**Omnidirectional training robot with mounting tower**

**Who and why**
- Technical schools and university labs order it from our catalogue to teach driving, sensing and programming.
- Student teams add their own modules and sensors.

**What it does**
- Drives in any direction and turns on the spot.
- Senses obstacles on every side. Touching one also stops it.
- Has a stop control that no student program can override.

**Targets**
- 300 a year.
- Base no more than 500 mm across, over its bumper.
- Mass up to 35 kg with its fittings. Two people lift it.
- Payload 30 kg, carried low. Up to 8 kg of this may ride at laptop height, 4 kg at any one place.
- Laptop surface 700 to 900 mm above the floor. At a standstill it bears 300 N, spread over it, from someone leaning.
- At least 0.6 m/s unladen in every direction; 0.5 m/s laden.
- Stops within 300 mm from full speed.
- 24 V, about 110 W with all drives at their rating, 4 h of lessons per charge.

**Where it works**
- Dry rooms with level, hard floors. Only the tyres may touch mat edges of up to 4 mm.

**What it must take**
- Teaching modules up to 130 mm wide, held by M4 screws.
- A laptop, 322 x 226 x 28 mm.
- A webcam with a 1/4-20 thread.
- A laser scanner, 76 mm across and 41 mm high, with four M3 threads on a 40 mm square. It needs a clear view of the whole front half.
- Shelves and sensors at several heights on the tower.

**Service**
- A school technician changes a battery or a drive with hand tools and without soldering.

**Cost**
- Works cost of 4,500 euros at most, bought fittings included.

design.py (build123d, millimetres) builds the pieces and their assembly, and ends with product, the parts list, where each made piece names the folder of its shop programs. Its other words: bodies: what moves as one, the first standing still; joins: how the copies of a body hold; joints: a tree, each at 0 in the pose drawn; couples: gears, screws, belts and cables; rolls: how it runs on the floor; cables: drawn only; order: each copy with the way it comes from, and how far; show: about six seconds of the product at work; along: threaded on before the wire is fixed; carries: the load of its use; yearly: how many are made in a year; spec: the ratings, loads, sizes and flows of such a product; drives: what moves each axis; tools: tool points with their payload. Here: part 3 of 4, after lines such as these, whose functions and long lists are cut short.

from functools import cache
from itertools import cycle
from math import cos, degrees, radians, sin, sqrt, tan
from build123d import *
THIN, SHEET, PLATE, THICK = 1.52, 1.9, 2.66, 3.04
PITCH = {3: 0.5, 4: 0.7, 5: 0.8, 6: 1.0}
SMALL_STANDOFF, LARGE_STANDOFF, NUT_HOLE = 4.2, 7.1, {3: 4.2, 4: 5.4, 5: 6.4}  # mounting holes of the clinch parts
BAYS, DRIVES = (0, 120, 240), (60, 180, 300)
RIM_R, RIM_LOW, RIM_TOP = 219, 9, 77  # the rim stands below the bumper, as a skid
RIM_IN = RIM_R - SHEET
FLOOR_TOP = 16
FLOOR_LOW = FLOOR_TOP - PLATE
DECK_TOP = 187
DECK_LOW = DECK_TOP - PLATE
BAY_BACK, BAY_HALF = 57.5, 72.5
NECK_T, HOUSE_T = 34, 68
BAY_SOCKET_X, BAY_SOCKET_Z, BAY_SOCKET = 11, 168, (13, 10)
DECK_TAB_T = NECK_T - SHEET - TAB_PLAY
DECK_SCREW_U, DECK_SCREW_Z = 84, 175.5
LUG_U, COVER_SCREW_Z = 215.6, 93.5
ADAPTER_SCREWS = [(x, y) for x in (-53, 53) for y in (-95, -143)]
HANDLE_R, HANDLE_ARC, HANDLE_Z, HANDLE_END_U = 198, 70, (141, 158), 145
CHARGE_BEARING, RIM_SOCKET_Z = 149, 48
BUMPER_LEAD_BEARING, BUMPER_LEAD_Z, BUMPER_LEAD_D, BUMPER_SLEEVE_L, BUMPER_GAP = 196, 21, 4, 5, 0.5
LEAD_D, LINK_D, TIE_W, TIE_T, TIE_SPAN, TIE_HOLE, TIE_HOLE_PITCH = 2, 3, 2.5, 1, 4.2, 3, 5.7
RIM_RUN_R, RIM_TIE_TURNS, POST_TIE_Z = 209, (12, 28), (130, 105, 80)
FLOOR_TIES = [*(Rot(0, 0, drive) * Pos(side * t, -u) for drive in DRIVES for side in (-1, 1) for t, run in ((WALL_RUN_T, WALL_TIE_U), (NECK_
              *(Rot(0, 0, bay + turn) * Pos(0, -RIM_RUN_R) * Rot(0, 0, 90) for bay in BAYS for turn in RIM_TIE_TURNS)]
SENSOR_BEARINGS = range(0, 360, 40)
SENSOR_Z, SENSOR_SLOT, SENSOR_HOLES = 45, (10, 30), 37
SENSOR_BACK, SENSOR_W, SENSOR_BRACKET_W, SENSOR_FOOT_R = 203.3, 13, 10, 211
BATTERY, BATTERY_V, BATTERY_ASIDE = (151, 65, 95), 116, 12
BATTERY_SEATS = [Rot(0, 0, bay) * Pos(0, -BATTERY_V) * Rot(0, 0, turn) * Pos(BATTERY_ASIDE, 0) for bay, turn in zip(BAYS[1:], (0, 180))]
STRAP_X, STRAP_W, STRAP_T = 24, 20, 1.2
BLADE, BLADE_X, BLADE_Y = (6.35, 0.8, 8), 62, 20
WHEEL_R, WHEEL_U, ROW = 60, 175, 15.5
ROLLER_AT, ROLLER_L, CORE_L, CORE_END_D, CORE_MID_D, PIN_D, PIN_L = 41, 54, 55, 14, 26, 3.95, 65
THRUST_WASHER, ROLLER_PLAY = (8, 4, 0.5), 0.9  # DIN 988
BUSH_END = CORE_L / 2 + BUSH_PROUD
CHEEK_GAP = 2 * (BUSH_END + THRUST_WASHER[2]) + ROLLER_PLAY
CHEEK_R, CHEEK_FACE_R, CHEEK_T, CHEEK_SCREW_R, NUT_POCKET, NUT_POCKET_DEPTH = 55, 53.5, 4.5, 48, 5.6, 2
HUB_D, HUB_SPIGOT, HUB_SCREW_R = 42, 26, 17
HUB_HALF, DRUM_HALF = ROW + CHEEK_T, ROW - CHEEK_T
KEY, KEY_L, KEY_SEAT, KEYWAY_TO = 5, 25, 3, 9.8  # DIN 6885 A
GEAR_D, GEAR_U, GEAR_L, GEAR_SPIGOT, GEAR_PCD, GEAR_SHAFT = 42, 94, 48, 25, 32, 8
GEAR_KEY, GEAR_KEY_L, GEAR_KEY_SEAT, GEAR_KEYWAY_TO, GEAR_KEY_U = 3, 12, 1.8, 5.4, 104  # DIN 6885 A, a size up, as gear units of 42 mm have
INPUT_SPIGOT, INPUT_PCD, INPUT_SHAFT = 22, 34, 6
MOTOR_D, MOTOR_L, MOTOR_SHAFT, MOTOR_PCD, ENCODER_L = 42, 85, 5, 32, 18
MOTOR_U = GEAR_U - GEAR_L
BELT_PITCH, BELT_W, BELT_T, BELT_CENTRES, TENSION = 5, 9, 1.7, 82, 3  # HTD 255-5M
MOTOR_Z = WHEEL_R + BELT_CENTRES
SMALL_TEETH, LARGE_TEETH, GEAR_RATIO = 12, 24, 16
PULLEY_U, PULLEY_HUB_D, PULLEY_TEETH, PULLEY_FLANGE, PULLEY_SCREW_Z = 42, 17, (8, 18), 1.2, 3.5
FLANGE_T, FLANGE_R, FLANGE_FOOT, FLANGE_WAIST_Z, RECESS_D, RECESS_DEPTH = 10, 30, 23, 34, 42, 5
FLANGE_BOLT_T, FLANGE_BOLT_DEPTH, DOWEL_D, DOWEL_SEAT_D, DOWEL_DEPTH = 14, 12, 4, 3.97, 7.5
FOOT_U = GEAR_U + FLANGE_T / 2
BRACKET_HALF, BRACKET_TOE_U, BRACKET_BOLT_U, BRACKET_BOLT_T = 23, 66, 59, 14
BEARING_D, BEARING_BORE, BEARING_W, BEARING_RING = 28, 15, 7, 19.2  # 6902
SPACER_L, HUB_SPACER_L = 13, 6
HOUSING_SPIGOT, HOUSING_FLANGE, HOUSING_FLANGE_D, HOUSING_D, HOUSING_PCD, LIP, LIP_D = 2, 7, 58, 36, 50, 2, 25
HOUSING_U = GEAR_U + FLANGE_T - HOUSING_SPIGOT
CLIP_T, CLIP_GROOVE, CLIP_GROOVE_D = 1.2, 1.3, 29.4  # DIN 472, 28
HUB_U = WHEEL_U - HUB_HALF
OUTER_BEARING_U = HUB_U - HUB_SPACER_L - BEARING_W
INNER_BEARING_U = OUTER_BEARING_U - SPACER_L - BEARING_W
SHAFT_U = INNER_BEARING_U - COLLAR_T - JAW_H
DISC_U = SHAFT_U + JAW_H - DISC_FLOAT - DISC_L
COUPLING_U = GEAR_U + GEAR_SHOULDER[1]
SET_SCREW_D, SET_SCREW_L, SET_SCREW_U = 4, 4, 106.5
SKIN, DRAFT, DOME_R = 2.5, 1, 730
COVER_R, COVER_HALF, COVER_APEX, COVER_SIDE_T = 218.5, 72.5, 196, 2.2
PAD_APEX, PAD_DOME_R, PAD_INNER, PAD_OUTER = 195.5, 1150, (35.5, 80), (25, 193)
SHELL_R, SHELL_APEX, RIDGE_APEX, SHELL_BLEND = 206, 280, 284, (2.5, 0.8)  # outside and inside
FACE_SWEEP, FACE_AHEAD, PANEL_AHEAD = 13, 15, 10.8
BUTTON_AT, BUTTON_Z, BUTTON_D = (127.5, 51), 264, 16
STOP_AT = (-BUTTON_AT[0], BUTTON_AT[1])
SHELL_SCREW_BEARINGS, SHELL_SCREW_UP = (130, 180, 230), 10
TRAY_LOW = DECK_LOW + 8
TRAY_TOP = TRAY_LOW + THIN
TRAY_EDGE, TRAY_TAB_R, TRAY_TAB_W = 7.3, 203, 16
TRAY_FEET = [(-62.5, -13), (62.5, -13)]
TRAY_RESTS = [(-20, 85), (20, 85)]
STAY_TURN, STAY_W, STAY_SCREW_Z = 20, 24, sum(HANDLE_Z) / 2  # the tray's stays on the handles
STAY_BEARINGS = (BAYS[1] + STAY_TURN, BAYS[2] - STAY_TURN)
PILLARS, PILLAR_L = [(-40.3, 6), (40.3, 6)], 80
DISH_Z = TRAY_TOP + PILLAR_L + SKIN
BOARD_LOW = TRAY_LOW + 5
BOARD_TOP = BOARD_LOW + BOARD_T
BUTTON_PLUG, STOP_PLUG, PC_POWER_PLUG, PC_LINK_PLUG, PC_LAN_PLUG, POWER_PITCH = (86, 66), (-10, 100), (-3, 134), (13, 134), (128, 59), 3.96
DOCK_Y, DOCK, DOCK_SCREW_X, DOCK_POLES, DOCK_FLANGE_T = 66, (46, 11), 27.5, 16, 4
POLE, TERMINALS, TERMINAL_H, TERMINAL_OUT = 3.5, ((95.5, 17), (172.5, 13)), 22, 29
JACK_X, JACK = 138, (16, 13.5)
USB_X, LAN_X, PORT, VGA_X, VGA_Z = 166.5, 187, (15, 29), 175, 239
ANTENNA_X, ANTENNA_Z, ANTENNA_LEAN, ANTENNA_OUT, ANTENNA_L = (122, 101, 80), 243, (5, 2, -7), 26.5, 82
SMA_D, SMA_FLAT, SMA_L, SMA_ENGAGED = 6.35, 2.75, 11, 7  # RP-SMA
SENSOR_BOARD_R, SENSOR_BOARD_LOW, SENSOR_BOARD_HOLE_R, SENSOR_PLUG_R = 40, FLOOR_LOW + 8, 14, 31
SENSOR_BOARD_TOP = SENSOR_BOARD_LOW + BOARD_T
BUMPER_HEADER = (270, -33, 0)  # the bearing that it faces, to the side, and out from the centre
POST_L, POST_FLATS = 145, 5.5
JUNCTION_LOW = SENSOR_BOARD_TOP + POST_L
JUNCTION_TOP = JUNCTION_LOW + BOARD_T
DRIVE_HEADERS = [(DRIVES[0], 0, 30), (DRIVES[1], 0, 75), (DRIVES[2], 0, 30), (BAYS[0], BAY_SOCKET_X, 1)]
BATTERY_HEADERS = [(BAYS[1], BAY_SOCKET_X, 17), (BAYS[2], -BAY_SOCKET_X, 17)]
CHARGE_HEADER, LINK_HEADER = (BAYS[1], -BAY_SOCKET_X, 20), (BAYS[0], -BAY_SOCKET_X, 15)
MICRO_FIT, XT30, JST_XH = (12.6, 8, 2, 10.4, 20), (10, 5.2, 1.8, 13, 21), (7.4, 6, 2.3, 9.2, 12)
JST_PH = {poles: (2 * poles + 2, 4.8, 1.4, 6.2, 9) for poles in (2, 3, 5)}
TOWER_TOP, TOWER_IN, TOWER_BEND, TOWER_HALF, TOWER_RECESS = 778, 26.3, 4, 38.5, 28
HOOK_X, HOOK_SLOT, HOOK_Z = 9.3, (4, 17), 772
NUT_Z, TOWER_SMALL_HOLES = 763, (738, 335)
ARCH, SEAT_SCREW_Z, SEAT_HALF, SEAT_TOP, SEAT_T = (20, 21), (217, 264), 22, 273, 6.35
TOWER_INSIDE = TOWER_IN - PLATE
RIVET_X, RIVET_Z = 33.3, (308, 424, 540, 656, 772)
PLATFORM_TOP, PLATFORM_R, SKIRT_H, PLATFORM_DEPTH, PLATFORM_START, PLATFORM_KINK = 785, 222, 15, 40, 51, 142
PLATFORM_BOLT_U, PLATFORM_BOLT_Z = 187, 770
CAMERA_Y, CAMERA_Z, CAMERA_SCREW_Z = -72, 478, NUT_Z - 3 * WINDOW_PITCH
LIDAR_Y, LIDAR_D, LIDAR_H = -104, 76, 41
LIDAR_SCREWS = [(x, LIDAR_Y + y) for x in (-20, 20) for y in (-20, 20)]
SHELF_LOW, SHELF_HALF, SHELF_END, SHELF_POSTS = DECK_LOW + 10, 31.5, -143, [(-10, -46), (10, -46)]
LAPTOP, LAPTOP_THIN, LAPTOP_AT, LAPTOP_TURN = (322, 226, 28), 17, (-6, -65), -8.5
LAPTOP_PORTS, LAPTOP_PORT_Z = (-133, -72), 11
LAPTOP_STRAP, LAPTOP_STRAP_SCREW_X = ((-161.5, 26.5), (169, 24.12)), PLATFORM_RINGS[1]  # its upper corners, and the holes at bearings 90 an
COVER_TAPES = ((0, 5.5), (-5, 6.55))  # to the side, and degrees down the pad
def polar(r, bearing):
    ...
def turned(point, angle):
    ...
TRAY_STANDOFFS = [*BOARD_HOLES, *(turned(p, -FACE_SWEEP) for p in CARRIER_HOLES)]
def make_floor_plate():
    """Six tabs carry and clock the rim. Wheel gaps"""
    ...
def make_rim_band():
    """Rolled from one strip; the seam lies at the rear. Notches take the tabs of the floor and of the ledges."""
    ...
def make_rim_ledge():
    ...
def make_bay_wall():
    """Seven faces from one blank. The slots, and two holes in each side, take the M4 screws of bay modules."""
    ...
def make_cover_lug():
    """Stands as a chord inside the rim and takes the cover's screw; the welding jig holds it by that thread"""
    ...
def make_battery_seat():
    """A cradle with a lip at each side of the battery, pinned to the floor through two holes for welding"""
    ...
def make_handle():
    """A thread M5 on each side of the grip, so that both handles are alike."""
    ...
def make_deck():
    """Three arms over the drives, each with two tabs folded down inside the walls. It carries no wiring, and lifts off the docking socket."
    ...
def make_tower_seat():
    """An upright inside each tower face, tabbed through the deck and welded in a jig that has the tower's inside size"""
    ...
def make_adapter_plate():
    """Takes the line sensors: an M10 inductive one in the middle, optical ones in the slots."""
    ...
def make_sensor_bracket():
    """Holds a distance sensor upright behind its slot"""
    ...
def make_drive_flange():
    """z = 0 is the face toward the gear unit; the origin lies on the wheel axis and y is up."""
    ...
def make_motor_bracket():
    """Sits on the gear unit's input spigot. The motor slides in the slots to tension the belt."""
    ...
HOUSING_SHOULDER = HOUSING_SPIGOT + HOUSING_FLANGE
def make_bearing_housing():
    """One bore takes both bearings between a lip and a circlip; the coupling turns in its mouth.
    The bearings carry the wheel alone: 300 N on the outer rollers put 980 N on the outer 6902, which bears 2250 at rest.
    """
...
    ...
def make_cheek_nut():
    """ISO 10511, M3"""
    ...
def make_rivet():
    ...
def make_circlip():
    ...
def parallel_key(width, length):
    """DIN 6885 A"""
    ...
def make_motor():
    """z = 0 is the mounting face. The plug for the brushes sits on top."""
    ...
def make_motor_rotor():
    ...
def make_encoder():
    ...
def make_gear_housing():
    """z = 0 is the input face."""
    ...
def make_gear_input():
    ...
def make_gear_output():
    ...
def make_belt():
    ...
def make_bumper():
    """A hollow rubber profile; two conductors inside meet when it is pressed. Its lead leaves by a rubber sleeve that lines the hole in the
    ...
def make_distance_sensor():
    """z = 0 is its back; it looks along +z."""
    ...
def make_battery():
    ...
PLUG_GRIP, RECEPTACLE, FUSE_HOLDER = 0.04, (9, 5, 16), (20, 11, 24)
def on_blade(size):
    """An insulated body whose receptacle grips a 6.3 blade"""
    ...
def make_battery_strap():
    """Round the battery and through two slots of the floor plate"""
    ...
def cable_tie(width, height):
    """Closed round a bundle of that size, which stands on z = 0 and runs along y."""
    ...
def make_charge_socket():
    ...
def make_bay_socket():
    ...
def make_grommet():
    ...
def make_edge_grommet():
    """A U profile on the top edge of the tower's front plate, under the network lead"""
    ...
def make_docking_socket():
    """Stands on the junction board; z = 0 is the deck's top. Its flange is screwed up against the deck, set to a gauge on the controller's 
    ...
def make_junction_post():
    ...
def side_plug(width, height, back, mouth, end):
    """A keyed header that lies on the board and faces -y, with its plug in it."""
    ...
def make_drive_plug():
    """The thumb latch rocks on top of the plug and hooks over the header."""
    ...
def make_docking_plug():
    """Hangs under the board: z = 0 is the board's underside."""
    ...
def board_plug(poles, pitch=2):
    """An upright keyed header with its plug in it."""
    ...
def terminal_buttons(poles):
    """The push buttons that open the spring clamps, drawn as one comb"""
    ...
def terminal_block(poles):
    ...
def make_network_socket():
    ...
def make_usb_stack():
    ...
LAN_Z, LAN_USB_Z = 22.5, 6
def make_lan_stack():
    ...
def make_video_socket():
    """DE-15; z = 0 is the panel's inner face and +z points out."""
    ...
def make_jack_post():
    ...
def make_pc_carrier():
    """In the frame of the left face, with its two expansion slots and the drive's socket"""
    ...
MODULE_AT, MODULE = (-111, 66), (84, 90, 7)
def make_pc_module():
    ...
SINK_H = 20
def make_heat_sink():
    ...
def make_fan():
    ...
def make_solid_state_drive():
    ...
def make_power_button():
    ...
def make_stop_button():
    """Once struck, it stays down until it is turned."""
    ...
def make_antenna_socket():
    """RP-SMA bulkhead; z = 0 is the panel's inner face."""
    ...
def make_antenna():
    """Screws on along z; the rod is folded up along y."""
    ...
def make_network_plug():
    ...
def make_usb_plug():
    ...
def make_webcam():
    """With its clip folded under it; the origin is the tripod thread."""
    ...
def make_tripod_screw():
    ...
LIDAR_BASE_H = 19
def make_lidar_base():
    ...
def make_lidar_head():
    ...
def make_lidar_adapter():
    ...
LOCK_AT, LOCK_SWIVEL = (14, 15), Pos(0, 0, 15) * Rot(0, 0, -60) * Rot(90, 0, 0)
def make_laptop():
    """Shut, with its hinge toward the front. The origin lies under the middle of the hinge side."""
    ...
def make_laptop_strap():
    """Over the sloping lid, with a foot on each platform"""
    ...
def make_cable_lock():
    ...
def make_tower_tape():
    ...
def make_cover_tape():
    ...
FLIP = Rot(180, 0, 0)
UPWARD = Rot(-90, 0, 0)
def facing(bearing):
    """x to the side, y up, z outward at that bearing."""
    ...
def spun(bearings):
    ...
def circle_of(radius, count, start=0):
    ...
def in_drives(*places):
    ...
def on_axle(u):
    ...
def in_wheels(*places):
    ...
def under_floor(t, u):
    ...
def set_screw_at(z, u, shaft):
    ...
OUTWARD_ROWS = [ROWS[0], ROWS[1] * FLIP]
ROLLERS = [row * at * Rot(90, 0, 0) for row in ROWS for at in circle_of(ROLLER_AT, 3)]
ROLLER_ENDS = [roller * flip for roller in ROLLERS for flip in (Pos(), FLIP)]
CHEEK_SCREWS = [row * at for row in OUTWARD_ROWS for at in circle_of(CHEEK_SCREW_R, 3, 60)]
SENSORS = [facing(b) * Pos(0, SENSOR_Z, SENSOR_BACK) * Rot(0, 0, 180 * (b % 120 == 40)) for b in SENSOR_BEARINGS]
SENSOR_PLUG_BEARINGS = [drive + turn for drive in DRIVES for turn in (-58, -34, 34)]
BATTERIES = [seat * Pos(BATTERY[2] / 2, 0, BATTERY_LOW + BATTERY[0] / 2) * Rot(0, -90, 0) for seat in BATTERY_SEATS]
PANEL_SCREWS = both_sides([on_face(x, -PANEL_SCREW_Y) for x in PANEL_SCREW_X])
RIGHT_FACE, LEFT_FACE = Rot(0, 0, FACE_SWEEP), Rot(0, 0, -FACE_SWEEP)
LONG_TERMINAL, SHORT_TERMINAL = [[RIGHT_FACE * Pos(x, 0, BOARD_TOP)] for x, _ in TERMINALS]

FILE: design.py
GEAR_PULLEY_U = PULLEY_U - sum(PULLEY_TEETH)
MODULE_PLACE = LEFT_FACE * Pos(*MODULE_AT, BOARD_TOP)
LAPTOP_PLACE = Pos(*LAPTOP_AT, PLATFORM_TOP) * Rot(0, 0, LAPTOP_TURN)
PLATFORMS = spun(BAYS[1:])
ADAPTER_PLACE = Rot(0, 0, DRIVES[2]) * Pos(22.5, -72, DECK_TOP)


def on_junction(*headers):
    return [Pos(*by_header(header), JUNCTION_TOP) * Rot(0, 0, header[0]) for header in headers]


def on_pc_panel(x, z, ahead):
    return facing(-FACE_SWEEP) * Pos(-x, z, ahead)


AT = {
    "Floor plate": [Pos()],
    "Bay wall": spun(BAYS),
    "Rim band": [Pos()],
    "Rim ledge": spun(BAYS),
    "Cover lug": spun(DRIVES),
    "Battery seat": BATTERY_SEATS,
    "Handle": spun(BAYS[1:]),
    "Bumper": [Rot(0, 0, BUMPER_GAP / 2)],
    "Sensor bracket": spun(SENSOR_BEARINGS),
    "Distance sensor": SENSORS,
    "Sensor screw": [s * Pos(0, y * SENSOR_HOLES / 2, 1.5) for s in SENSORS for y in (-1, 1)],
    "Sensor foot screw": [facing(b) * under_floor(0, SENSOR_FOOT_R) for b in SENSOR_BEARINGS],
    "Floor standoff": [Pos(*polar(SENSOR_BOARD_HOLE_R, b), FLOOR_LOW) for b in BAYS],
    "Sensor board": [Pos(0, 0, SENSOR_BOARD_LOW)],
    "Sensor plug": [Rot(0, 0, b) * Pos(0, -SENSOR_PLUG_R, SENSOR_BOARD_TOP) for b in SENSOR_PLUG_BEARINGS],
    "Bumper plug": [Pos(*by_header(BUMPER_HEADER), SENSOR_BOARD_TOP) * Rot(0, 0, BUMPER_HEADER[0])],
    "Link plug": [Pos(0, 0, SENSOR_BOARD_TOP)],
    "Junction post": [Pos(*polar(SENSOR_BOARD_HOLE_R, b), SENSOR_BOARD_TOP) for b in BAYS],
    "Floor tie": [Pos(0, 0, FLOOR_LOW) * place for place in FLOOR_TIES],
    "Post tie": [Pos(0, -SENSOR_BOARD_HOLE_R - POST_FLATS / 2, z) * UPWARD for z in POST_TIE_Z],
    "Charge socket": [facing(CHARGE_BEARING) * Pos(0, RIM_SOCKET_Z, RIM_R)],
    "Charge socket nut": [facing(CHARGE_BEARING) * Pos(0, RIM_SOCKET_Z, RIM_IN - 0.1) * FLIP],
    "Bay socket": [facing(0) * Pos(x, BAY_SOCKET_Z, BAY_BACK) for x in (-BAY_SOCKET_X, BAY_SOCKET_X)],
    "Grommet": [facing(bay) * Pos(x, BAY_SOCKET_Z, BAY_BACK) for bay in BAYS[1:] for x in (-BAY_SOCKET_X, BAY_SOCKET_X)],
    "Adapter plate": [Pos()],
    "Adapter nut": [Pos(*p, FLOOR_LOW) * FLIP for p in ADAPTER_SCREWS],
    "Adapter screw": [Pos(*p, FLOOR_TOP + PLATE) for p in ADAPTER_SCREWS],
    "Drive flange": in_drives(on_axle(GEAR_U)),
    "Flange dowel": in_drives(Pos(0, FLOOR_TOP + DOWEL_DEPTH, FOOT_U) * Rot(90, 0, 0)),
    "Gear housing": in_drives(on_axle(MOTOR_U)),
    "Gear input": in_drives(on_axle(MOTOR_U)),
    "Gear output": in_drives(on_axle(MOTOR_U)),
    "Gear screw": in_drives(*[on_axle(GEAR_U + FLANGE_T - RECESS_DEPTH) * at for at in circle_of(GEAR_PCD / 2, 4)]),
    "Motor bracket": spun(DRIVES),

    "Bracket nut": in_drives(*[Pos(t, FLOOR_TOP + PLATE, BRACKET_BOLT_U) * UPWARD for t in (-BRACKET_BOLT_T, BRACKET_BOLT_T)]),
    "Bracket screw": in_drives(*[on_axle(MOTOR_U - PLATE) * at * FLIP for at in circle_of(INPUT_PCD / 2, 4, 45)]),
    "Motor": in_drives(Pos(0, MOTOR_Z, MOTOR_U)),
    "Motor rotor": in_drives(Pos(0, MOTOR_Z, MOTOR_U)),
    "Encoder": in_drives(Pos(0, MOTOR_Z, MOTOR_U + MOTOR_L)),
    "Motor screw": in_drives(*[Pos(0, MOTOR_Z, MOTOR_U - PLATE) * at * FLIP for at in circle_of(MOTOR_PCD / 2, 2)]),
    "Motor pulley": in_drives(Pos(0, MOTOR_Z, PULLEY_U) * Rot(0, 180, 0)),
    "Gear pulley": in_drives(on_axle(GEAR_PULLEY_U)),
    "Motor pulley screw": in_drives(set_screw_at(MOTOR_Z, PULLEY_U - PULLEY_SCREW_Z, MOTOR_SHAFT)),
    "Gear pulley screw": in_drives(set_screw_at(WHEEL_R, GEAR_PULLEY_U + PULLEY_SCREW_Z, INPUT_SHAFT)),
    "Belt": in_drives(on_axle(PULLEY_U - (sum(PULLEY_TEETH) + BELT_W) / 2)),
    "Bearing housing": in_drives(on_axle(HOUSING_U)),
    "Bearing outer ring": in_drives(on_axle(OUTER_BEARING_U), on_axle(INNER_BEARING_U)),
    "Bearing inner ring": in_drives(on_axle(OUTER_BEARING_U), on_axle(INNER_BEARING_U)),
    "Outer spacer": in_drives(on_axle(OUTER_BEARING_U - SPACER_L)),
    "Inner spacer": in_drives(on_axle(OUTER_BEARING_U - SPACER_L)),
    "Hub spacer": in_drives(on_axle(HUB_U - HUB_SPACER_L)),
    "Circlip": in_drives(on_axle(INNER_BEARING_U - CLIP_T)),
    "Wheel shaft": in_drives(on_axle(SHAFT_U)),
    "Gear key": in_drives(on_axle(GEAR_KEY_U) * Pos(0, GEAR_SHAFT / 2 - GEAR_KEY_SEAT)),
    "Coupling hub": in_drives(on_axle(COUPLING_U)),
    "Coupling disc": in_drives(on_axle(DISC_U)),
    "Shaft set screw": in_drives(on_axle(SET_SCREW_U) * Pos(0, GEAR_SHAFT / 2 - GEAR_KEY_SEAT + GEAR_KEY + SET_SCREW_L) * UPWARD),
    "Housing screw": in_drives(*[on_axle(HOUSING_U + HOUSING_SHOULDER) * at for at in circle_of(HOUSING_PCD / 2, 4, 45)]),
    "Key": in_wheels(Pos(0, BEARING_BORE / 2 - KEY_SEAT)),
    "Wheel hub": in_wheels(Pos()),
    "Wheel cheek": in_wheels(*[row * flip for row in OUTWARD_ROWS for flip in (FLIP, Pos())]),
    "Roller pin": in_wheels(*[roller * Pos(0, 0, -PIN_L / 2) for roller in ROLLERS]),
    "Roller core": in_wheels(*ROLLERS),
    "Roller tread": in_wheels(*ROLLERS),
    "Roller bush": in_wheels(*[end * Pos(0, 0, BUSH_END) for end in ROLLER_ENDS]),
    "Thrust washer": in_wheels(*[end * Pos(0, 0, CHEEK_GAP / 2 - THRUST_WASHER[2]) for end in ROLLER_ENDS]),
    "Cheek screw": in_wheels(*[at * Pos(0, 0, CHEEK_T - NUT_POCKET_DEPTH) for at in CHEEK_SCREWS]),
    "Cheek nut": in_wheels(*[at * FLIP * Pos(0, 0, CHEEK_T - NUT_POCKET_DEPTH) for at in CHEEK_SCREWS]),
    "Hub screw": in_wheels(*[row * at * Pos(0, 0, CHEEK_T) for row in OUTWARD_ROWS for at in circle_of(HUB_SCREW_R, 3, 60)]),
    "End washer": in_wheels(Pos(0, 0, HUB_HALF)),
    "Wheel screw": in_wheels(Pos(0, 0, HUB_HALF + PLATE)),
    "Flange bolt": in_drives(*[under_floor(t, FOOT_U) for t in (-FLANGE_BOLT_T, FLANGE_BOLT_T)]),
    "Bracket bolt": in_drives(*[under_floor(t, BRACKET_BOLT_U) for t in (-BRACKET_BOLT_T, BRACKET_BOLT_T)]),
    "Junction board": [Pos(0, 0, JUNCTION_LOW)],
    "Drive plug": on_junction(*DRIVE_HEADERS),
    "Battery plug": on_junction(*BATTERY_HEADERS),
    "Charge plug": on_junction(CHARGE_HEADER),
    "Upper link plug": on_junction(LINK_HEADER),
    "Junction screw": [Pos(*polar(SENSOR_BOARD_HOLE_R, b), JUNCTION_TOP) for b in BAYS],
    "Deck": [Pos()],
    "Tower seat": spun(BAYS),
    "Tray standoff": [Pos(*p, DECK_LOW) for p in TRAY_FEET + TRAY_RESTS],
    "Shelf standoff": [Pos(*p, DECK_LOW) for p in SHELF_POSTS],
    "Docking socket": [Pos(0, DOCK_Y, DECK_TOP)],
    "Docking screw": [Pos(x, DOCK_Y, DECK_TOP) for x in (-DOCK_SCREW_X, DOCK_SCREW_X)],
    "Deck nut": in_drives(*[Pos(side * (DECK_TAB_T - PLATE), DECK_SCREW_Z, DECK_SCREW_U) * Rot(0, -90 * side, 0) for side in (-1, 1)]),
    "Deck screw": in_drives(*[Pos(side * NECK_T, DECK_SCREW_Z, DECK_SCREW_U) * Rot(0, 90 * side, 0) for side in (-1, 1)]),
    "Battery": BATTERIES,
    "Battery strap": [seat * Pos(x, 0) for seat in BATTERY_SEATS for x in (-STRAP_X, STRAP_X)],
    "Battery fuse": [battery * Pos(BLADE_X, -BLADE_Y, BATTERY[2]) for battery in BATTERIES],
    "Battery receptacle": [battery * Pos(BLADE_X, BLADE_Y, BATTERY[2]) for battery in BATTERIES],
    "Drive cover": spun(DRIVES),
    "Cover screw": in_drives(Pos(0, COVER_SCREW_Z, COVER_R - (COVER_SCREW_Z - RIM_TOP - 2.8) * tan(radians(DRAFT)))),
    "Tower plate": spun(BAYS),
    "Tower corner": spun(BAYS),
    "Tower nut": [facing(bay) * Pos(0, z, TOWER_INSIDE) * FLIP for bay in BAYS for z in NUT_HEIGHTS],
    "Tower rivet": [facing(bay) * Pos(x, z, TOWER_IN + SHEET) for bay in BAYS for x in (-RIVET_X, RIVET_X) for z in RIVET_Z],
    "Tower screw": [facing(bay) * Pos(0, z, TOWER_IN) for bay in BAYS for z in SEAT_SCREW_Z],
    "Spare screw": [facing(0) * Pos(0, NUT_HEIGHTS[2], TOWER_IN)],
    "Edge grommet": [Pos(0, PLATE / 2 - TOWER_IN, TOWER_TOP)],
    "Controller tray": [Pos()],
    "Board standoff": [Pos(*p, TRAY_LOW) for p in TRAY_STANDOFFS],
    "Panel nut": [Pos(*p, TRAY_TOP) for p in PANEL_SCREWS],
    "Shell nut": [facing(b) * Pos(0, TRAY_TOP + SHELL_SCREW_UP, TRAY_TAB_R - THIN) * FLIP for b in SHELL_SCREW_BEARINGS],
    "Main board": [Pos(0, 0, BOARD_LOW)],
    "Docking plug": [Pos(0, DOCK_Y, BOARD_LOW)],
    "Long terminal block": LONG_TERMINAL,
    "Long terminal buttons": LONG_TERMINAL,
    "Short terminal block": SHORT_TERMINAL,
    "Short terminal buttons": SHORT_TERMINAL,
    "Network socket": [RIGHT_FACE * Pos(JACK_X, 0, BOARD_TOP)],
    "Power plug": [Pos(*PC_POWER_PLUG, BOARD_TOP)],
    "Button plug": [Pos(*p, BOARD_TOP) for p in (BUTTON_PLUG, STOP_PLUG)],
    "Data plug": [Pos(*p, BOARD_TOP) for p in (PC_LINK_PLUG, PC_LAN_PLUG)],
    "PC carrier": [LEFT_FACE * Pos(0, 0, BOARD_LOW)],
    "USB stack": [LEFT_FACE * Pos(-USB_X, 0, BOARD_TOP)],
    "LAN stack": [LEFT_FACE * Pos(-LAN_X, 0, BOARD_TOP)],
    "PC module": [MODULE_PLACE],
    "Heat sink": [MODULE_PLACE * Pos(0, 0, MODULE[2])],
    "Fan": [MODULE_PLACE * Pos(0, 0, MODULE[2] + SINK_H)],
    "Solid state drive": [LEFT_FACE * Pos(-167, 38, BOARD_TOP)],
    "Board screw": [Pos(*p, BOARD_TOP) for p in TRAY_STANDOFFS],
    "IO panel": [RIGHT_FACE],
    "PC panel": [LEFT_FACE],
    "Video socket": [on_pc_panel(VGA_X, VGA_Z, PANEL_AHEAD - THIN)],
    "Jack post": [on_pc_panel(VGA_X + x, VGA_Z, PANEL_AHEAD) for x in (-12.5, 12.5)],
    "Antenna socket": [on_pc_panel(x, ANTENNA_Z, PANEL_AHEAD - THIN) for x in ANTENNA_X],
    "Antenna nut": [on_pc_panel(x, ANTENNA_Z, PANEL_AHEAD) for x in ANTENNA_X],
    "Antenna": [on_pc_panel(x, ANTENNA_Z, PANEL_AHEAD - THIN + SMA_L - SMA_ENGAGED) * Rot(0, 0, lean) for x, lean in zip(ANTENNA_X, ANTENNA_LEAN)],
    "Panel screw": [Pos(*p, TRAY_LOW - THIN) * FLIP for p in PANEL_SCREWS],
    "Pillar": [Pos(*p, TRAY_TOP) for p in PILLARS],
    "Pillar screw": [Pos(*p, TRAY_LOW) * FLIP for p in PILLARS],
    "Controller shell": [Pos()],
    "Power button": [Pos(*BUTTON_AT, BUTTON_Z)],
    "Stop button": [Pos(*STOP_AT, BUTTON_Z)],
    "Button nut": [Pos(*p, BUTTON_Z - SKIN) * FLIP for p in (BUTTON_AT, STOP_AT)],
    "Shell top screw": [Pos(*p, DISH_Z) for p in PILLARS],
    "Shell side screw": [facing(b) * Pos(0, TRAY_TOP + SHELL_SCREW_UP, SHELL_R - (SHELL_SCREW_UP - 2.8) * tan(radians(DRAFT))) for b in SHELL_SCREW_BEARINGS],
    "Tray washer": [Pos(*p, TRAY_TOP) for p in TRAY_FEET],
    "Tray screw": [Pos(*p, TRAY_TOP + 1) for p in TRAY_FEET],
    "Stay washer": [facing(b) * Pos(0, STAY_SCREW_Z, HANDLE_R + THIN) for b in STAY_BEARINGS],
    "Stay screw": [facing(b) * Pos(0, STAY_SCREW_Z, HANDLE_R + THIN + 1) for b in STAY_BEARINGS],
    "Platform top": PLATFORMS,
    "Platform skirt": PLATFORMS,
    "Platform rib": [platform * Pos(x, 0) for platform in PLATFORMS for x in (-HOOK_X, HOOK_X)],
    "Platform screw": [facing(bay) * Pos(0, NUT_Z, TOWER_IN + THIN) for bay in BAYS[1:]],
    "Platform bolt": [Pos(THIN, PLATFORM_BOLT_U, PLATFORM_BOLT_Z) * Rot(0, 90, 0)],
    "Platform nut": [Pos(-THIN, PLATFORM_BOLT_U, PLATFORM_BOLT_Z) * Rot(0, -90, 0)],
    "Camera bracket": [Pos()],
    "Camera bracket screw": [facing(0) * Pos(0, CAMERA_SCREW_Z, TOWER_IN + PLATE)],
    "Webcam": [Pos(0, CAMERA_Y, CAMERA_Z)],
    "Tripod screw": [Pos(0, CAMERA_Y, CAMERA_Z - PLATE) * FLIP],
    "Lidar shelf": [Pos()],
    "Shelf screw": [Pos(*p, SHELF_LOW + THICK) for p in SHELF_POSTS],
    "Lidar base": [Pos(0, LIDAR_Y, SHELF_LOW + THICK)],
    "Lidar head": [Pos(0, LIDAR_Y, SHELF_LOW + THICK)],
    "Lidar screw": [Pos(*p, SHELF_LOW) * FLIP for p in LIDAR_SCREWS],
    "Lidar adapter": [ADAPTER_PLACE],
    "Tower tape": [facing(0) * Pos(0, 318, TOWER_IN)],
    "Cover tape": [Rot(0, 0, DRIVES[2]) * Pos(0, 0, PAD_APEX - PAD_DOME_R) * Rot(down, 0, 0) * Rot(0, degrees(t / PAD_DOME_R), 0) * Pos(0, 0, PAD_DOME_R) for t, down in COVER_TAPES],
    "Laptop": [LAPTOP_PLACE],
    "Laptop strap": [Pos(0, 0, PLATFORM_TOP)],
    "Strap screw": [Pos(x, 0, PLATFORM_TOP + STRAP_T) for x in (-LAPTOP_STRAP_SCREW_X, LAPTOP_STRAP_SCREW_X)],
    "Strap nut": [Pos(x, 0, PLATFORM_TOP - THIN) * FLIP for x in (-LAPTOP_STRAP_SCREW_X, LAPTOP_STRAP_SCREW_X)],
    "Cable lock": [LAPTOP_PLACE * Pos(LAPTOP[0] / 2 - 0.1, *LOCK_AT) * facing(90)],
    "Network plug": [on_pc_panel(LAN_X, BOARD_TOP + LAN_Z, PANEL_AHEAD + 0.5), LAPTOP_PLACE * facing(0) * Pos(LAPTOP_PORTS[0], LAPTOP_PORT_Z)],
    "USB plug": [on_pc_panel(LAN_X, BOARD_TOP + LAN_USB_Z, PANEL_AHEAD + 0.5), LAPTOP_PLACE * facing(0) * Pos(LAPTOP_PORTS[1], LAPTOP_PORT_Z)],
}


def copies(piece, name):
    return [place * piece for place in AT[name]]


if __name__ == "__main__":
    assembly = Compound(children=[
        *copies(make_floor_plate(), "Floor plate"),  # Floor plate
        *copies(make_bay_wall(), "Bay wall"),  # Bay wall
        *copies(make_rim_band(), "Rim band"),  # Rim band
        *copies(make_rim_ledge(), "Rim ledge"),  # Rim ledge
        *copies(make_cover_lug(), "Cover lug"),  # Cover lug
        *copies(make_battery_seat(), "Battery seat"),  # Battery seat
        *copies(make_handle(), "Handle"),  # Handle
        *copies(make_bumper(), "Bumper"),  # Bumper
        *copies(make_sensor_bracket(), "Sensor bracket"),  # Sensor bracket
        *copies(make_distance_sensor(), "Distance sensor"),  # Distance sensor
        *copies(button_screw(3, 5), "Sensor screw"),  # Sensor screw
        *copies(button_screw(3, 6), "Sensor foot screw"),  # Sensor foot screw
        *copies(ring(SMALL_STANDOFF, 3, 8), "Floor standoff"),  # Floor standoff
        *copies(make_sensor_board(), "Sensor board"),  # Sensor board
        *copies(side_plug(*JST_PH[3]), "Sensor plug"),  # Sensor plug
        *copies(side_plug(*JST_PH[2]), "Bumper plug"),  # Bumper plug
        *copies(board_plug(5), "Link plug"),  # Link plug
        *copies(make_junction_post(), "Junction post"),  # Junction post
        *copies(cable_tie(TIE_SPAN, PLATE + LEAD_D), "Floor tie"),  # Floor tie
        *copies(cable_tie(POST_FLATS / cos(radians(30)), POST_FLATS + LINK_D), "Post tie"),  # Post tie
        *copies(make_charge_socket(), "Charge socket"),  # Charge socket
        *copies(hex_nut(8, 11, 2), "Charge socket nut"),  # Charge socket nut
        *copies(make_bay_socket(), "Bay socket"),  # Bay socket
        *copies(make_grommet(), "Grommet"),  # Grommet
        *copies(make_adapter_plate(), "Adapter plate"),  # Adapter plate
        *copies(clinch_nut(4), "Adapter nut"),  # Adapter nut
        *copies(button_screw(4, 8), "Adapter screw"),  # Adapter screw
        *copies(make_drive_flange(), "Drive flange"),  # Drive flange
        *copies(dowel(DOWEL_D, 10), "Flange dowel"),  # Flange dowel
        *copies(make_gear_housing(), "Gear housing"),  # Gear housing
        *copies(make_gear_input(), "Gear input"),  # Gear input
        *copies(make_gear_output(), "Gear output"),  # Gear output
        *copies(button_screw(4, 12), "Gear screw"),  # Gear screw
        *copies(make_motor_bracket(), "Motor bracket"),  # Motor bracket
        *copies(clinch_nut(4), "Bracket nut"),  # Bracket nut
        *copies(cap_screw(3, 8), "Bracket screw"),  # Bracket screw
        *copies(make_motor(), "Motor"),  # Motor
        *copies(make_motor_rotor(), "Motor rotor"),  # Motor rotor
        *copies(make_encoder(), "Encoder"),  # Encoder
        *copies(cap_screw(3, 8), "Motor screw"),  # Motor screw
        *copies(make_motor_pulley(), "Motor pulley"),  # Motor pulley
        *copies(make_gear_pulley(), "Gear pulley"),  # Gear pulley
        *copies(set_screw(3, 6), "Motor pulley screw"),  # Motor pulley screw
        *copies(set_screw(3, 6), "Gear pulley screw"),  # Gear pulley screw
        *copies(make_belt(), "Belt"),  # Belt
        *copies(make_bearing_housing(), "Bearing housing"),  # Bearing housing
        *copies(bearing_ring(BEARING_D, BEARING_RING + 0.5), "Bearing outer ring"),  # Bearing outer ring
        *copies(bearing_ring(BEARING_BORE, BEARING_RING), "Bearing inner ring"),  # Bearing inner ring
        *copies(make_outer_spacer(), "Outer spacer"),  # Outer spacer
        *copies(make_inner_spacer(), "Inner spacer"),  # Inner spacer
        *copies(make_hub_spacer(), "Hub spacer"),  # Hub spacer
        *copies(make_circlip(), "Circlip"),  # Circlip
        *copies(make_wheel_shaft(), "Wheel shaft"),  # Wheel shaft
        *copies(parallel_key(GEAR_KEY, GEAR_KEY_L), "Gear key"),  # Gear key
        *copies(make_coupling_hub(), "Coupling hub"),  # Coupling hub
        *copies(make_coupling_disc(), "Coupling disc"),  # Coupling disc
        *copies(set_screw(SET_SCREW_D, SET_SCREW_L), "Shaft set screw"),  # Shaft set screw
        *copies(cap_screw(4, 16), "Housing screw"),  # Housing screw
        *copies(parallel_key(KEY, KEY_L), "Key"),  # Key
        *copies(make_wheel_hub(), "Wheel hub"),  # Wheel hub
        *copies(make_wheel_cheek(), "Wheel cheek"),  # Wheel cheek
        *copies(dowel(PIN_D, PIN_L), "Roller pin"),  # Roller pin
        *copies(make_roller_core(), "Roller core"),  # Roller core
        *copies(make_roller_tread(), "Roller tread"),  # Roller tread
        *copies(make_roller_bush(), "Roller bush"),  # Roller bush
        *copies(ring(*THRUST_WASHER), "Thrust washer"),  # Thrust washer
        *copies(cap_screw(3, 10), "Cheek screw"),  # Cheek screw
        *copies(make_cheek_nut(), "Cheek nut"),  # Cheek nut
        *copies(button_screw(4, 20), "Hub screw"),  # Hub screw
        *copies(make_end_washer(), "End washer"),  # End washer
        *copies(button_screw(6, 12), "Wheel screw"),  # Wheel screw
        *copies(button_screw(5, 12), "Flange bolt"),  # Flange bolt
        *copies(button_screw(4, 8), "Bracket bolt"),  # Bracket bolt
        *copies(make_junction_board(), "Junction board"),  # Junction board
        *copies(make_drive_plug(), "Drive plug"),  # Drive plug
        *copies(side_plug(*XT30), "Battery plug"),  # Battery plug
        *copies(side_plug(*JST_XH), "Charge plug"),  # Charge plug
        *copies(side_plug(*JST_PH[5]), "Upper link plug"),  # Upper link plug
        *copies(button_screw(3, 6), "Junction screw"),  # Junction screw
        *copies(make_deck(), "Deck"),  # Deck
        *copies(make_tower_seat(), "Tower seat"),  # Tower seat
        *copies(ring(LARGE_STANDOFF, 5, 8), "Tray standoff"),  # Tray standoff
        *copies(ring(LARGE_STANDOFF, 4, 10), "Shelf standoff"),  # Shelf standoff
        *copies(make_docking_socket(), "Docking socket"),  # Docking socket
        *copies(button_screw(3, 6), "Docking screw"),  # Docking screw
        *copies(clinch_nut(4), "Deck nut"),  # Deck nut
        *copies(button_screw(4, 8), "Deck screw"),  # Deck screw
        *copies(make_battery(), "Battery"),  # Battery
        *copies(make_battery_strap(), "Battery strap"),  # Battery strap
        *copies(on_blade(FUSE_HOLDER), "Battery fuse"),  # Battery fuse
        *copies(on_blade(RECEPTACLE), "Battery receptacle"),  # Battery receptacle
        *copies(make_drive_cover(), "Drive cover"),  # Drive cover
        *copies(button_screw(3, 6), "Cover screw"),  # Cover screw
        *copies(make_tower_plate(), "Tower plate"),  # Tower plate
        *copies(make_tower_corner(), "Tower corner"),  # Tower corner
        *copies(clinch_nut(5), "Tower nut"),  # Tower nut
        *copies(make_rivet(), "Tower rivet"),  # Tower rivet
        *copies(button_screw(5, 10), "Tower screw"),  # Tower screw
        *copies(button_screw(5, 6), "Spare screw"),  # Spare screw
        *copies(make_edge_grommet(), "Edge grommet"),  # Edge grommet
        *copies(make_controller_tray(), "Controller tray"),  # Controller tray
        *copies(ring(SMALL_STANDOFF, 3, 5), "Board standoff"),  # Board standoff
        *copies(clinch_nut(3), "Panel nut"),  # Panel nut
        *copies(clinch_nut(3), "Shell nut"),  # Shell nut
        *copies(make_main_board(), "Main board"),  # Main board
        *copies(make_docking_plug(), "Docking plug"),  # Docking plug
        *copies(terminal_block(TERMINALS[0][1]), "Long terminal block"),  # Long terminal block
        *copies(terminal_buttons(TERMINALS[0][1]), "Long terminal buttons"),  # Long terminal buttons
        *copies(terminal_block(TERMINALS[1][1]), "Short terminal block"),  # Short terminal block
        *copies(terminal_buttons(TERMINALS[1][1]), "Short terminal buttons"),  # Short terminal buttons
        *copies(make_network_socket(), "Network socket"),  # Network socket
        *copies(board_plug(2, POWER_PITCH), "Power plug"),  # Power plug
        *copies(board_plug(2), "Button plug"),  # Button plug
        *copies(board_plug(4), "Data plug"),  # Data plug
        *copies(make_pc_carrier(), "PC carrier"),  # PC carrier
        *copies(make_usb_stack(), "USB stack"),  # USB stack
        *copies(make_lan_stack(), "LAN stack"),  # LAN stack
        *copies(make_pc_module(), "PC module"),  # PC module
        *copies(make_heat_sink(), "Heat sink"),  # Heat sink
        *copies(make_fan(), "Fan"),  # Fan
        *copies(make_solid_state_drive(), "Solid state drive"),  # Solid state drive
        *copies(button_screw(3, 6), "Board screw"),  # Board screw
        *copies(make_io_panel(), "IO panel"),  # IO panel
        *copies(make_pc_panel(), "PC panel"),  # PC panel
        *copies(make_video_socket(), "Video socket"),  # Video socket
        *copies(make_jack_post(), "Jack post"),  # Jack post
        *copies(make_antenna_socket(), "Antenna socket"),  # Antenna socket
        *copies(hex_nut(SMA_D, 8, 2), "Antenna nut"),  # Antenna nut
        *copies(make_antenna(), "Antenna"),  # Antenna
        *copies(button_screw(3, 5), "Panel screw"),  # Panel screw
        *copies(ring(5, 3, PILLAR_L), "Pillar"),  # Pillar
        *copies(button_screw(3, 6), "Pillar screw"),  # Pillar screw
        *copies(make_controller_shell(), "Controller shell"),  # Controller shell
        *copies(make_power_button(), "Power button"),  # Power button
        *copies(make_stop_button(), "Stop button"),  # Stop button
        *copies(hex_nut(BUTTON_D, 19, 3), "Button nut"),  # Button nut
        *copies(button_screw(3, 8), "Shell top screw"),  # Shell top screw
        *copies(button_screw(3, 6), "Shell side screw"),  # Shell side screw
        *copies(ring(10, 5.3, 1), "Tray washer"),  # Tray washer
        *copies(button_screw(5, 8), "Tray screw"),  # Tray screw
        *copies(ring(10, 5.3, 1), "Stay washer"),  # Stay washer
        *copies(button_screw(5, 8), "Stay screw"),  # Stay screw
        *copies(make_platform_top(), "Platform top"),  # Platform top
        *copies(make_platform_skirt(), "Platform skirt"),  # Platform skirt
        *copies(make_platform_rib(), "Platform rib"),  # Platform rib
        *copies(button_screw(5, 8), "Platform screw"),  # Platform screw
        *copies(button_screw(5, 10), "Platform bolt"),  # Platform bolt
        *copies(hex_nut(5, 8, 4.7), "Platform nut"),  # Platform nut
        *copies(make_camera_bracket(), "Camera bracket"),  # Camera bracket
        *copies(button_screw(5, 8), "Camera bracket screw"),  # Camera bracket screw
        *copies(make_webcam(), "Webcam"),  # Webcam
        *copies(make_tripod_screw(), "Tripod screw"),  # Tripod screw
        *copies(make_lidar_shelf(), "Lidar shelf"),  # Lidar shelf
        *copies(button_screw(4, 8), "Shelf screw"),  # Shelf screw
        *copies(make_lidar_base(), "Lidar base"),  # Lidar base
        *copies(make_lidar_head(), "Lidar head"),  # Lidar head
        *copies(button_screw(3, 6), "Lidar screw"),  # Lidar screw
        *copies(make_lidar_adapter(), "Lidar adapter"),  # Lidar adapter
        *copies(make_tower_tape(), "Tower tape"),  # Tower tape
        *copies(make_cover_tape(), "Cover tape"),  # Cover tape
        *copies(make_laptop(), "Laptop"),  # Laptop
        *copies(make_laptop_strap(), "Laptop strap"),  # Laptop strap
        *copies(button_screw(4, 8), "Strap screw"),  # Strap screw
        *copies(hex_nut(4, 7, 3.2), "Strap nut"),  # Strap nut
        *copies(make_cable_lock(), "Cable lock"),  # Cable lock
        *copies(make_network_plug(), "Network plug"),  # Network plug
        *copies(make_usb_plug(), "USB plug"),  # USB plug
    ])

STANDARD = {
    "Sensor screw": "ISO7380 M3x5",
    "Sensor foot screw": "ISO7380 M3x6",
    "Floor standoff": "STANDOFF M3x8",
    "Junction screw": "ISO7380 M3x6",
    "Adapter screw": "ISO7380 M4x8",
    "Flange dowel": "ISO2338 4x10",
    "Gear screw": "ISO7380 M4x12",
    "Bracket screw": "ISO4762 M3x8",
    "Motor screw": "ISO4762 M3x8",
    "Motor pulley screw": "ISO4026 M3x6",
    "Gear pulley screw": "ISO4026 M3x6",
    "Bearing outer ring": "BEARING 6902",
    "Bearing inner ring": "BEARING 6902",
    "Shaft set screw": "ISO4026 M4x4",
    "Housing screw": "ISO4762 M4x16",
    "Cheek screw": "ISO4762 M3x10",
    "Cheek nut": "ISO10511 M3",
    "Hub screw": "ISO7380 M4x20",
    "Wheel screw": "ISO7380 M6x12",
    "Flange bolt": "ISO7380 M5x12",
    "Bracket bolt": "ISO7380 M4x8",
    "Tray standoff": "STANDOFF M5x8",
    "Shelf standoff": "STANDOFF M4x10",
    "Docking screw": "ISO7380 M3x6",
    "Deck screw": "ISO7380 M4x8",
    "Adapter nut": "CLINCH M4",
    "Bracket nut": "CLINCH M4",
    "Deck nut": "CLINCH M4",
    "Panel nut": "CLINCH M3",
    "Shell nut": "CLINCH M3",
    "Tower nut": "CLINCH M5",
    "Cover screw": "ISO7380 M3x6",
    "Tower rivet": "RIVET 3x4.56",
    "Tower screw": "ISO7380 M5x10",
    "Spare screw": "ISO7380 M5x6",
    "Board standoff": "STANDOFF M3x5",
    "Board screw": "ISO7380 M3x6",
    "Panel screw": "ISO7380 M3x5",
    "Pillar screw": "ISO7380 M3x6",
    "Shell top screw": "ISO7380 M3x8",
    "Shell side screw": "ISO7380 M3x6",
    "Tray washer": "ISO7089 M5",
    "Tray screw": "ISO7380 M5x8",
    "Stay washer": "ISO7089 M5",
    "Stay screw": "ISO7380 M5x8",
    "Platform screw": "ISO7380 M5x8",
    "Platform bolt": "ISO7380 M5x10",
    "Platform nut": "ISO4032 M5",
    "Camera bracket screw": "ISO7380 M5x8",
    "Shelf screw": "ISO7380 M4x8",
    "Lidar screw": "ISO7380 M3x6",
    "Strap screw": "ISO7380 M4x8",
    "Strap nut": "ISO4032 M4",
    "Charge socket": "JACK 5.5x2.1",
}

STEEL, ALLOY = "stainless steel 304", "aluminium 6061-T6"
MADE = {
    **dict.fromkeys(["Floor plate", "Bay wall", "Rim band", "Rim ledge", "Cover lug", "Battery seat", "Sensor bracket", "Adapter plate", "Motor bracket", "End washer", "Deck", "Tower seat", "Handle",
                     "Tower plate", "Tower corner", "Controller tray", "IO panel", "PC panel", "Platform top", "Platform skirt", "Platform rib", "Camera bracket", "Lidar shelf"], (STEEL, "stainless steel")),
    **dict.fromkeys(["Drive flange", "Motor pulley", "Gear pulley", "Bearing housing", "Outer spacer", "Inner spacer", "Hub spacer", "Wheel hub"], (ALLOY, "aluminium")),
    "Wheel shaft": ("stainless steel 303", "stainless steel"),
    "Wheel cheek": ("PA6-GF30", "dark grey plastic"),
    "Roller core": ("PA6", "white plastic"),
    "Roller tread": ("TPU", "#a08c64 plastic"),
    "Drive cover": ("ABS", "#cfd0ce plastic"),
    "Controller shell": ("PA6", "#dcdddc plastic"),
    "Main board": ("FR4", "green plastic"),
    "Sensor board": ("FR4", "green plastic"),
    "Junction board": ("FR4", "green plastic"),
    "Coupling hub": ("stainless steel 303", "stainless steel"),
    "Coupling disc": ("phosphor bronze", "bronze"),
}


def unit(name, finish, grams, material="ABS", threads=(), **more):
    return {"bought": name, "finish": finish, "material": material, "grams": grams, **({"threads": list(threads)} if threads else {}), **more}


def thread(d, at, z0, z1, male=False, pitch=None):
    return {"male": male, "d": d, "pitch": pitch or PITCH[d], "from": [*at, z0], "to": [*at, z1]}


def holes_on(radius, count, start=0):
    return [turned((radius, 0), start + 360 * k / count) for k in range(count)]


BLACK, ZINC = "black plastic", "zinc steel"
MOTOR = "DC motor 42 x 85, 24 V 1.2 A 21 W, 3600 rpm, 0.057 Nm, with 500-line open-collector encoder"
GEAR = "planetary gearbox 42 mm, 16:1, two stages, 6 Nm, 160 N radial, with input shaft"
PC = "embedded PC 24 V 25 W: carrier, module, drive and cooler"
LIDAR = "360 degree lidar 76 x 41 with brushless motor, 5 V 2.3 W"
BOUGHT = {
    "Bumper": unit("switching strip 16 x 6, normally open, with 8k2 end resistor, 1390 long", "black rubber", 130, "rubber EPDM"),
    "Distance sensor": unit("infrared distance sensor GP2Y0A41, 40 to 300 mm, 5 V", BLACK, 4),
    "Sensor plug": unit("JST PH angled header and plug, 3 poles", "white plastic", 0.5, "PA6"),
    "Bumper plug": unit("JST PH angled header and plug, 2 poles", "white plastic", 0.4, "PA6"),
    "Link plug": unit("JST PH header and plug, 5 poles", "white plastic", 0.7, "PA6"),
    "Charge socket nut": unit("panel nut M8 x 1", ZINC, 1, "brass C360", [thread(8, (0, 0), 0, 2, pitch=1)]),
    "Junction post": unit("hexagon spacer M3 x 145, male and female", "steel", 29, "brass C360", [thread(3, (0, 0), 0, -6, True), thread(3, (0, 0), POST_L, POST_L - 8)]),
    "Drive plug": unit("Micro-Fit 3.0 angled header and latching plug, 6 poles, 5 A", BLACK, 3, "PA6"),
    "Battery plug": unit("XT30 angled header and plug, 15 A, 30 A peak", "yellow plastic", 3, "PA6"),
    "Charge plug": unit("JST XH angled header and plug, 2 poles, 3 A", "white plastic", 0.6, "PA6"),
    "Upper link plug": unit("JST PH angled header and plug, 5 poles", "white plastic", 0.7, "PA6"),
    "Bay socket": unit("snap-in panel socket, 6 poles, 5 A", BLACK, 3, "PA6"),
    "Grommet": unit("snap-in cable grommet 13 x 10", "black rubber", 1, "rubber EPDM"),
    "Edge grommet": unit("grommet strip for 2 to 3 mm sheet, 50 long", "black rubber", 1, "rubber EPDM"),
    "Gear housing": unit(GEAR, "blackened steel", 195, "steel C45", [*(thread(3, p, 0, 7) for p in holes_on(INPUT_PCD / 2, 4, 45)), *(thread(4, p, GEAR_L, GEAR_L - 9) for p in holes_on(GEAR_PCD / 2, 4))]),
    "Gear input": unit(GEAR, "steel", 50, "steel C45"),
    "Gear output": unit(GEAR, "steel", 90, "steel C45"),
    "Motor": unit(MOTOR, ZINC, 340, "mild steel S235", [thread(3, p, 0, 7) for p in holes_on(MOTOR_PCD / 2, 2)]),
    "Motor rotor": unit(MOTOR, "steel", 150, "steel C45"),
    "Encoder": unit(MOTOR, BLACK, 25),
    "Belt": unit("toothed belt HTD 255-5M, 9 wide", "black rubber", 9, "rubber CR"),
    "Circlip": unit("circlip DIN 472 28 x 1.2", "blackened steel", 1.8, "spring steel", flexible=True),
    "Roller pin": unit("hardened and ground pin 3.95 h6 x 65, 60 HRC", "steel", 6.2, "bearing steel 100Cr6"),
    "Thrust washer": unit("hardened shim ring DIN 988 4 x 8 x 0.5", "steel", 0.15, "spring steel"),
    "Roller bush": unit("oil-impregnated sintered bronze bush ISO 2795 4 x 8 x 12, bore G7", "bronze", 3, "sintered bronze"),
    "Key": unit("parallel key DIN 6885 A 5 x 5 x 25", "steel", 4.7, "steel C45"),
    "Gear key": unit("parallel key DIN 6885 A 3 x 3 x 12", "steel", 0.8, "steel C45"),
    "Docking socket": unit("blind-mate docking socket for a board, 32 poles, 5 A a pole", BLACK, 12, "PBT-GF30 V0", [thread(3, (x, 0), -PLATE, -PLATE - DOCK_FLANGE_T) for x in (-DOCK_SCREW_X, DOCK_SCREW_X)]),
    "Battery": unit("sealed lead battery 12 V 9 Ah, 151 x 65 x 95", BLACK, 2700),
    "Battery fuse": unit("fuse holder on a 6.3 receptacle, with 15 A blade fuse", BLACK, 7, "PA6"),
    "Battery receptacle": unit("insulated 6.3 receptacle", BLACK, 1, "PA6"),
    "Battery strap": unit("hook-and-loop strap 20 wide", "black fabric", 8, "fabric", flexible=True),
    **dict.fromkeys(["Floor tie", "Post tie"], unit("cable tie 2.5 wide", BLACK, 0.1, "PA6", flexible=True)),
    "Docking plug": unit("blind-mate docking plug, 32 poles, 5 A a pole", BLACK, 6, "PBT-GF30 V0"),
    **{f"{size} {part}": unit(f"push-in terminal block, 2 x {poles} poles, pitch 3.5", finish, grams * poles, "PA6")
       for size, (_, poles) in zip(("Long", "Short"), TERMINALS) for part, finish, grams in (("terminal block", BLACK, 1.6), ("terminal buttons", "#d04a44 plastic", 0.1))},
    "Network socket": unit("RJ45 socket, shielded", "steel", 4, "brass C260"),
    "Power plug": unit("JST VH header and plug, 2 poles, 10 A", "white plastic", 1.5, "PA6"),
    "Button plug": unit("JST PH header and plug, 2 poles", "white plastic", 0.4, "PA6"),
    "Data plug": unit("JST PH header and plug, 4 poles", "white plastic", 0.6, "PA6"),
    "PC carrier": unit(PC, "green plastic", 110, "FR4"),
    "USB stack": unit(PC, "steel", 12, "brass C260"),
    "LAN stack": unit(PC, "steel", 14, "brass C260"),
    "PC module": unit(PC, "green plastic", 70, "FR4"),
    "Heat sink": unit(PC, "aluminium", 105, "aluminium 6063-T6"),
    "Fan": unit(PC, BLACK, 25),
    "Solid state drive": unit(PC, BLACK, 6, "FR4"),
    "Video socket": unit("VGA socket DE-15 on a ribbon lead", "steel", 9, "steel DC01", [thread(3, (x, 0), 0, -3) for x in (-12.5, 12.5)]),
    "Jack post": unit("D-sub jack post M3", "steel", 1, "brass C360", [thread(3, (0, 0), 0, -5, True)]),
    "Antenna socket": unit("RP-SMA bulkhead socket on a pigtail", "brass", 3, "brass C360", [thread(SMA_D, (0, 0), 0, SMA_L, True, 0.7)]),
    "Antenna nut": unit("panel nut 1/4-36", "brass", 0.4, "brass C360", [thread(SMA_D, (0, 0), 0, 2, pitch=0.7)]),
    "Antenna": unit("swivel antenna 2.4 and 5 GHz, RP-SMA", BLACK, 9, threads=[thread(SMA_D, (0, 0), 0, SMA_ENGAGED, pitch=0.7)]),
    "Pillar": unit("round spacer M3 x 80, tapped both ends", "steel", 8, "brass C360", [thread(3, (0, 0), 0, 10), thread(3, (0, 0), PILLAR_L, PILLAR_L - 10)]),
    "Power button": unit("momentary push button switch 16 mm, 24 V 1 A", "chrome", 14, STEEL, [thread(BUTTON_D, (0, 0), 0, -14, True, 1)]),
    "Stop button": unit("latching stop button 16 mm with red 29 mm head, turned to free it, one opening contact, 24 V 1 A", "red plastic", 20, threads=[thread(BUTTON_D, (0, 0), 0, -14, True, 1)]),
    "Button nut": unit("panel nut M16 x 1", "steel", 3, "brass C360", [thread(BUTTON_D, (0, 0), 0, 3, pitch=1)]),
    "Webcam": unit("USB webcam 94 x 29 x 24 with clip, 5 V", BLACK, 160, threads=[thread(6.35, (0, 0), 0, 7, pitch=1.27)]),
    "Tripod screw": unit("button head screw 1/4-20 x 5/16", "steel", 3, STEEL, [thread(6.35, (0, 0), 0, -7.5, True, 1.27)]),
    "Lidar base": unit(LIDAR, BLACK, 120, threads=[thread(3, (x, y - LIDAR_Y), 0, 5) for x, y in LIDAR_SCREWS]),
    "Lidar head": unit(LIDAR, "#26272a plastic", 70),
    "Lidar adapter": unit("USB adapter of the lidar, 5 V", BLACK, 15),
    **dict.fromkeys(["Tower tape", "Cover tape"], unit("cloth tape 20 wide", "#8e9094 plastic", 0.4, "fabric", flexible=True)),
    "Laptop": unit("14 inch laptop with its own battery", "#3a3d46 plastic", 1800, "PC-ABS"),
    "Laptop strap": unit("hook-and-loop strap 20 wide, 430 long, with an M4 eyelet at each end", "black fabric", 10, "fabric", flexible=True),
    "Cable lock": unit("laptop cable lock", "chrome", 45, "zinc"),
    "Network plug": unit("moulded RJ45 plug", BLACK, 5, "PVC"),
    "USB plug": unit("moulded USB A plug", BLACK, 6, "PVC"),
}
PIECES = {
    **{name: {"folder": name.lower().replace(" ", "_"), "material": material, "finish": finish} for name, (material, finish) in MADE.items()},
    **{name: {"bought": size, **({"finish": "stainless steel"} if size.startswith("ISO7380") else {})} for name, size in STANDARD.items()},
    **{name: {"bought": size, "material": "stainless steel 420", "finish": "stainless steel"} for name, size in STANDARD.items() if size.startswith(("CLINCH", "STANDOFF"))},
    **BOUGHT,
}


def named(name, numbers=None):
    return [f"{name}-{n}" for n in numbers or range(1, len(AT[name]) + 1)]


def share(name, k, of=3):
    """The numbers of the copies that belong to the k-th of several like assemblies."""
    count = len(AT[name]) // of
    return range(k * count + 1, (k + 1) * count + 1)


def parts_of(k, *names):
    return [copy for name in names for copy in named(name, share(name, k))]


def roller_ends(name, n):
    return named(name, (2 * n - 1, 2 * n))


def point(place, *local):
    return [round(v, 2) for v in (place * Pos(*local)).position]


def heading(place, way=(0, 0, 1)):
    return [round(v, 4) + 0.0 for v in (place * Pos(*way)).position - place.position]


def pairs(a, b, how):
    """Joins each copy of a to the copy of b that it stands in."""
    return [[f"{a}-{n + 1}", f"{b}-{n * len(AT[b]) // len(AT[a]) + 1}", how] for n in range(len(AT[a]))]


# Joints

BODIES, JOINTS, COUPLES = {"frame": ["Floor plate-1"]}, [], []
for k, drive in enumerate(DRIVES):
    wheel, stage, rotor = f"wheel {k + 1}", f"gear input {k + 1}", f"motor {k + 1}"
    outward = heading(facing(drive))
    BODIES[wheel] = parts_of(k, "Wheel hub", "Gear output", "Gear key", "Coupling hub", "Shaft set screw", "Coupling disc", "Wheel shaft", "Bearing inner ring", "Inner spacer", "Hub spacer", "Key",
                             "Wheel cheek", "Roller pin", "Thrust washer", "Cheek screw", "Cheek nut", "Hub screw", "End washer", "Wheel screw")
    BODIES[stage] = parts_of(k, "Gear input", "Gear pulley", "Gear pulley screw")
    BODIES[rotor] = parts_of(k, "Motor rotor", "Motor pulley", "Motor pulley screw")
    for name, z, u in ((wheel, WHEEL_R, WHEEL_U), (stage, WHEEL_R, MOTOR_U), (rotor, MOTOR_Z, MOTOR_U)):
        JOINTS.append({"name": name, "type": "hinge", "on": "frame", "moves": name, "at": point(facing(drive), 0, z, u), "axis": outward})
    COUPLES.append({"follows": stage, "drive": wheel, "ratio": GEAR_RATIO, "between": parts_of(k, "Gear input", "Gear output"), "unit": True})
    COUPLES.append({"follows": rotor, "drive": stage, "between": parts_of(k, "Motor pulley", "Gear pulley"), "belt": f"Belt-{k + 1}"})
    for n in share("Roller core", k):
        place = AT["Roller core"][n - 1]
        BODIES[f"roller {n}"] = [f"Roller core-{n}", f"Roller tread-{n}", *roller_ends("Roller bush", n)]
        JOINTS.append({"name": f"roller {n}", "type": "hinge", "on": wheel, "moves": f"roller {n}", "at": point(place, 0, 0, 0), "axis": heading(place)})
BODIES["scanner"] = ["Lidar head-1"]
JOINTS.append({"name": "scan", "type": "hinge", "on": "frame", "moves": "scanner", "at": point(AT["Lidar head"][0], 0, 0, LIDAR_BASE_H), "axis": [0, 0, 1]})

CLINCHED = {
    **dict.fromkeys(["Floor standoff", "Adapter nut"], "Floor plate"), **dict.fromkeys(["Tray standoff", "Shelf standoff", "Deck nut"], "Deck"),
    **dict.fromkeys(["Board standoff", "Panel nut", "Shell nut"], "Controller tray"), "Bracket nut": "Motor bracket", "Tower nut": "Tower plate",
}
# The frame and the platforms are laser welded. Every screw and set screw of the drives and wheels that has no locking nut goes in with medium threadlocker.
JOINS = [
    *pairs("Bay wall", "Floor plate", "weld"), *pairs("Rim band", "Floor plate", "weld"), *pairs("Rim ledge", "Rim band", "weld"), *pairs("Rim ledge", "Bay wall", "weld"),
    *pairs("Cover lug", "Rim band", "weld"), *pairs("Battery seat", "Floor plate", "weld"), *pairs("Tower seat", "Deck", "weld"),
    *pairs("Platform skirt", "Platform top", "weld"), *pairs("Platform rib", "Platform top", "weld"),
    *[[f"Handle-{n}", f"Bay wall-{n + 1}", "weld"] for n in (1, 2)],
    # Nuts and standoffs clinch themselves: the sheet flows into an undercut of the shank. Drawn with plain shanks
    *[join for name, sheet in CLINCHED.items() for join in pairs(name, sheet, "press")],
    *pairs("Flange dowel", "Drive flange", "press"), ["Edge grommet-1", "Tower plate-1", "clamp"],
    # The outer rings are a close push fit between lip and circlip; the inner rings, which turn under the load, are pressed on. One word for both
    *pairs("Bearing outer ring", "Bearing housing", "press"), *pairs("Bearing inner ring", "Wheel shaft", "press"), *pairs("Circlip", "Bearing housing", "snap"),
    *pairs("Roller tread", "Roller core", "overmould"), *pairs("Roller bush", "Roller core", "press"), *pairs("Bumper", "Rim band", "glue"),
    *pairs("Battery strap", "Battery", "tie"), *pairs("Battery strap", "Floor plate", "tie"),
    *pairs("Floor tie", "Floor plate", "tie"), *[[copy, "Junction post-1", "tie"] for copy in named("Post tie")],
    *[[copy, "Bay wall-1", "snap"] for copy in named("Bay socket")], *[[f"Grommet-{n + 1}", f"Bay wall-{n // 2 + 2}", "snap"] for n in range(4)],
    *[join for name in ("Sensor plug", "Bumper plug", "Link plug") for join in pairs(name, "Sensor board", "solder")],
    *[join for name in ("Docking socket", "Drive plug", "Battery plug", "Charge plug", "Upper link plug") for join in pairs(name, "Junction board", "solder")],
    *[join for name in ("Docking plug", "Long terminal block", "Short terminal block", "Network socket", "Power plug", "Button plug", "Data plug") for join in pairs(name, "Main board", "solder")],
    # The lidar's adapter is held by adhesive tape
    ["Lidar adapter-1", "Deck-1", "glue"], ["Tower tape-1", "Tower plate-1", "glue"], *[[copy, "Drive cover-3", "glue"] for copy in named("Cover tape")],
    *[["Laptop-1", copy, "rests"] for copy in named("Platform top")],
    # The lock holds by its T-bar, network plugs by their latch and USB plugs and battery receptacles by their springs; all drawn as a slight grip
    ["Cable lock-1", "Laptop-1", "press"], *pairs("Battery fuse", "Battery", "press"), *pairs("Battery receptacle", "Battery", "press"),
    *[[f"{plug}-{n}", socket, "press"] for plug in ("Network plug", "USB plug") for n, socket in ((1, "LAN stack-1"), (2, "Laptop-1"))],
]

# Order of assembly

UP, DOWN = (0, 0, 1), (0, 0, -1)


def fit(name, numbers=None, way=UP, travel=30, **more):
    """Steps that bring copies in from the way given in their own frame; those that come from one side share a step."""
    sides = {}
    for n in numbers or range(1, len(AT[name]) + 1):
        sides.setdefault(tuple(heading(AT[name][n - 1], way)), []).append(f"{name}-{n}")
    return [{"put": put, "from": list(side), "travel": travel, **more} for side, put in sides.items()]


def bring(put, way, travel):
    return {"put": put, "from": list(way), "travel": travel}


def aside(name, steps, **way_in):
    return [{"group": name, "steps": steps}, {"put": [f"@{name}"], **way_in}]


def toward(way, travel):
    return {"from": list(way), "travel": travel}


def start(*put):
    return {"put": list(put)}


def sensor_steps(k):
    bearing = SENSOR_BEARINGS[k]
    side = {0: 0, 40: 1, 80: -1}[bearing % 120]
    free = heading(facing(bearing + 20 * side), (30 * side, 0, 0) if side else (0, 0, -30))
    steps = [start(f"Sensor bracket-{k + 1}"), *fit("Distance sensor", [k + 1]), *fit("Sensor screw", share("Sensor screw", k, 9))]
    return [*aside(f"sensor {k + 1}", steps, path=[free, [0, 0, 200]]), *fit("Sensor foot screw", [k + 1])]
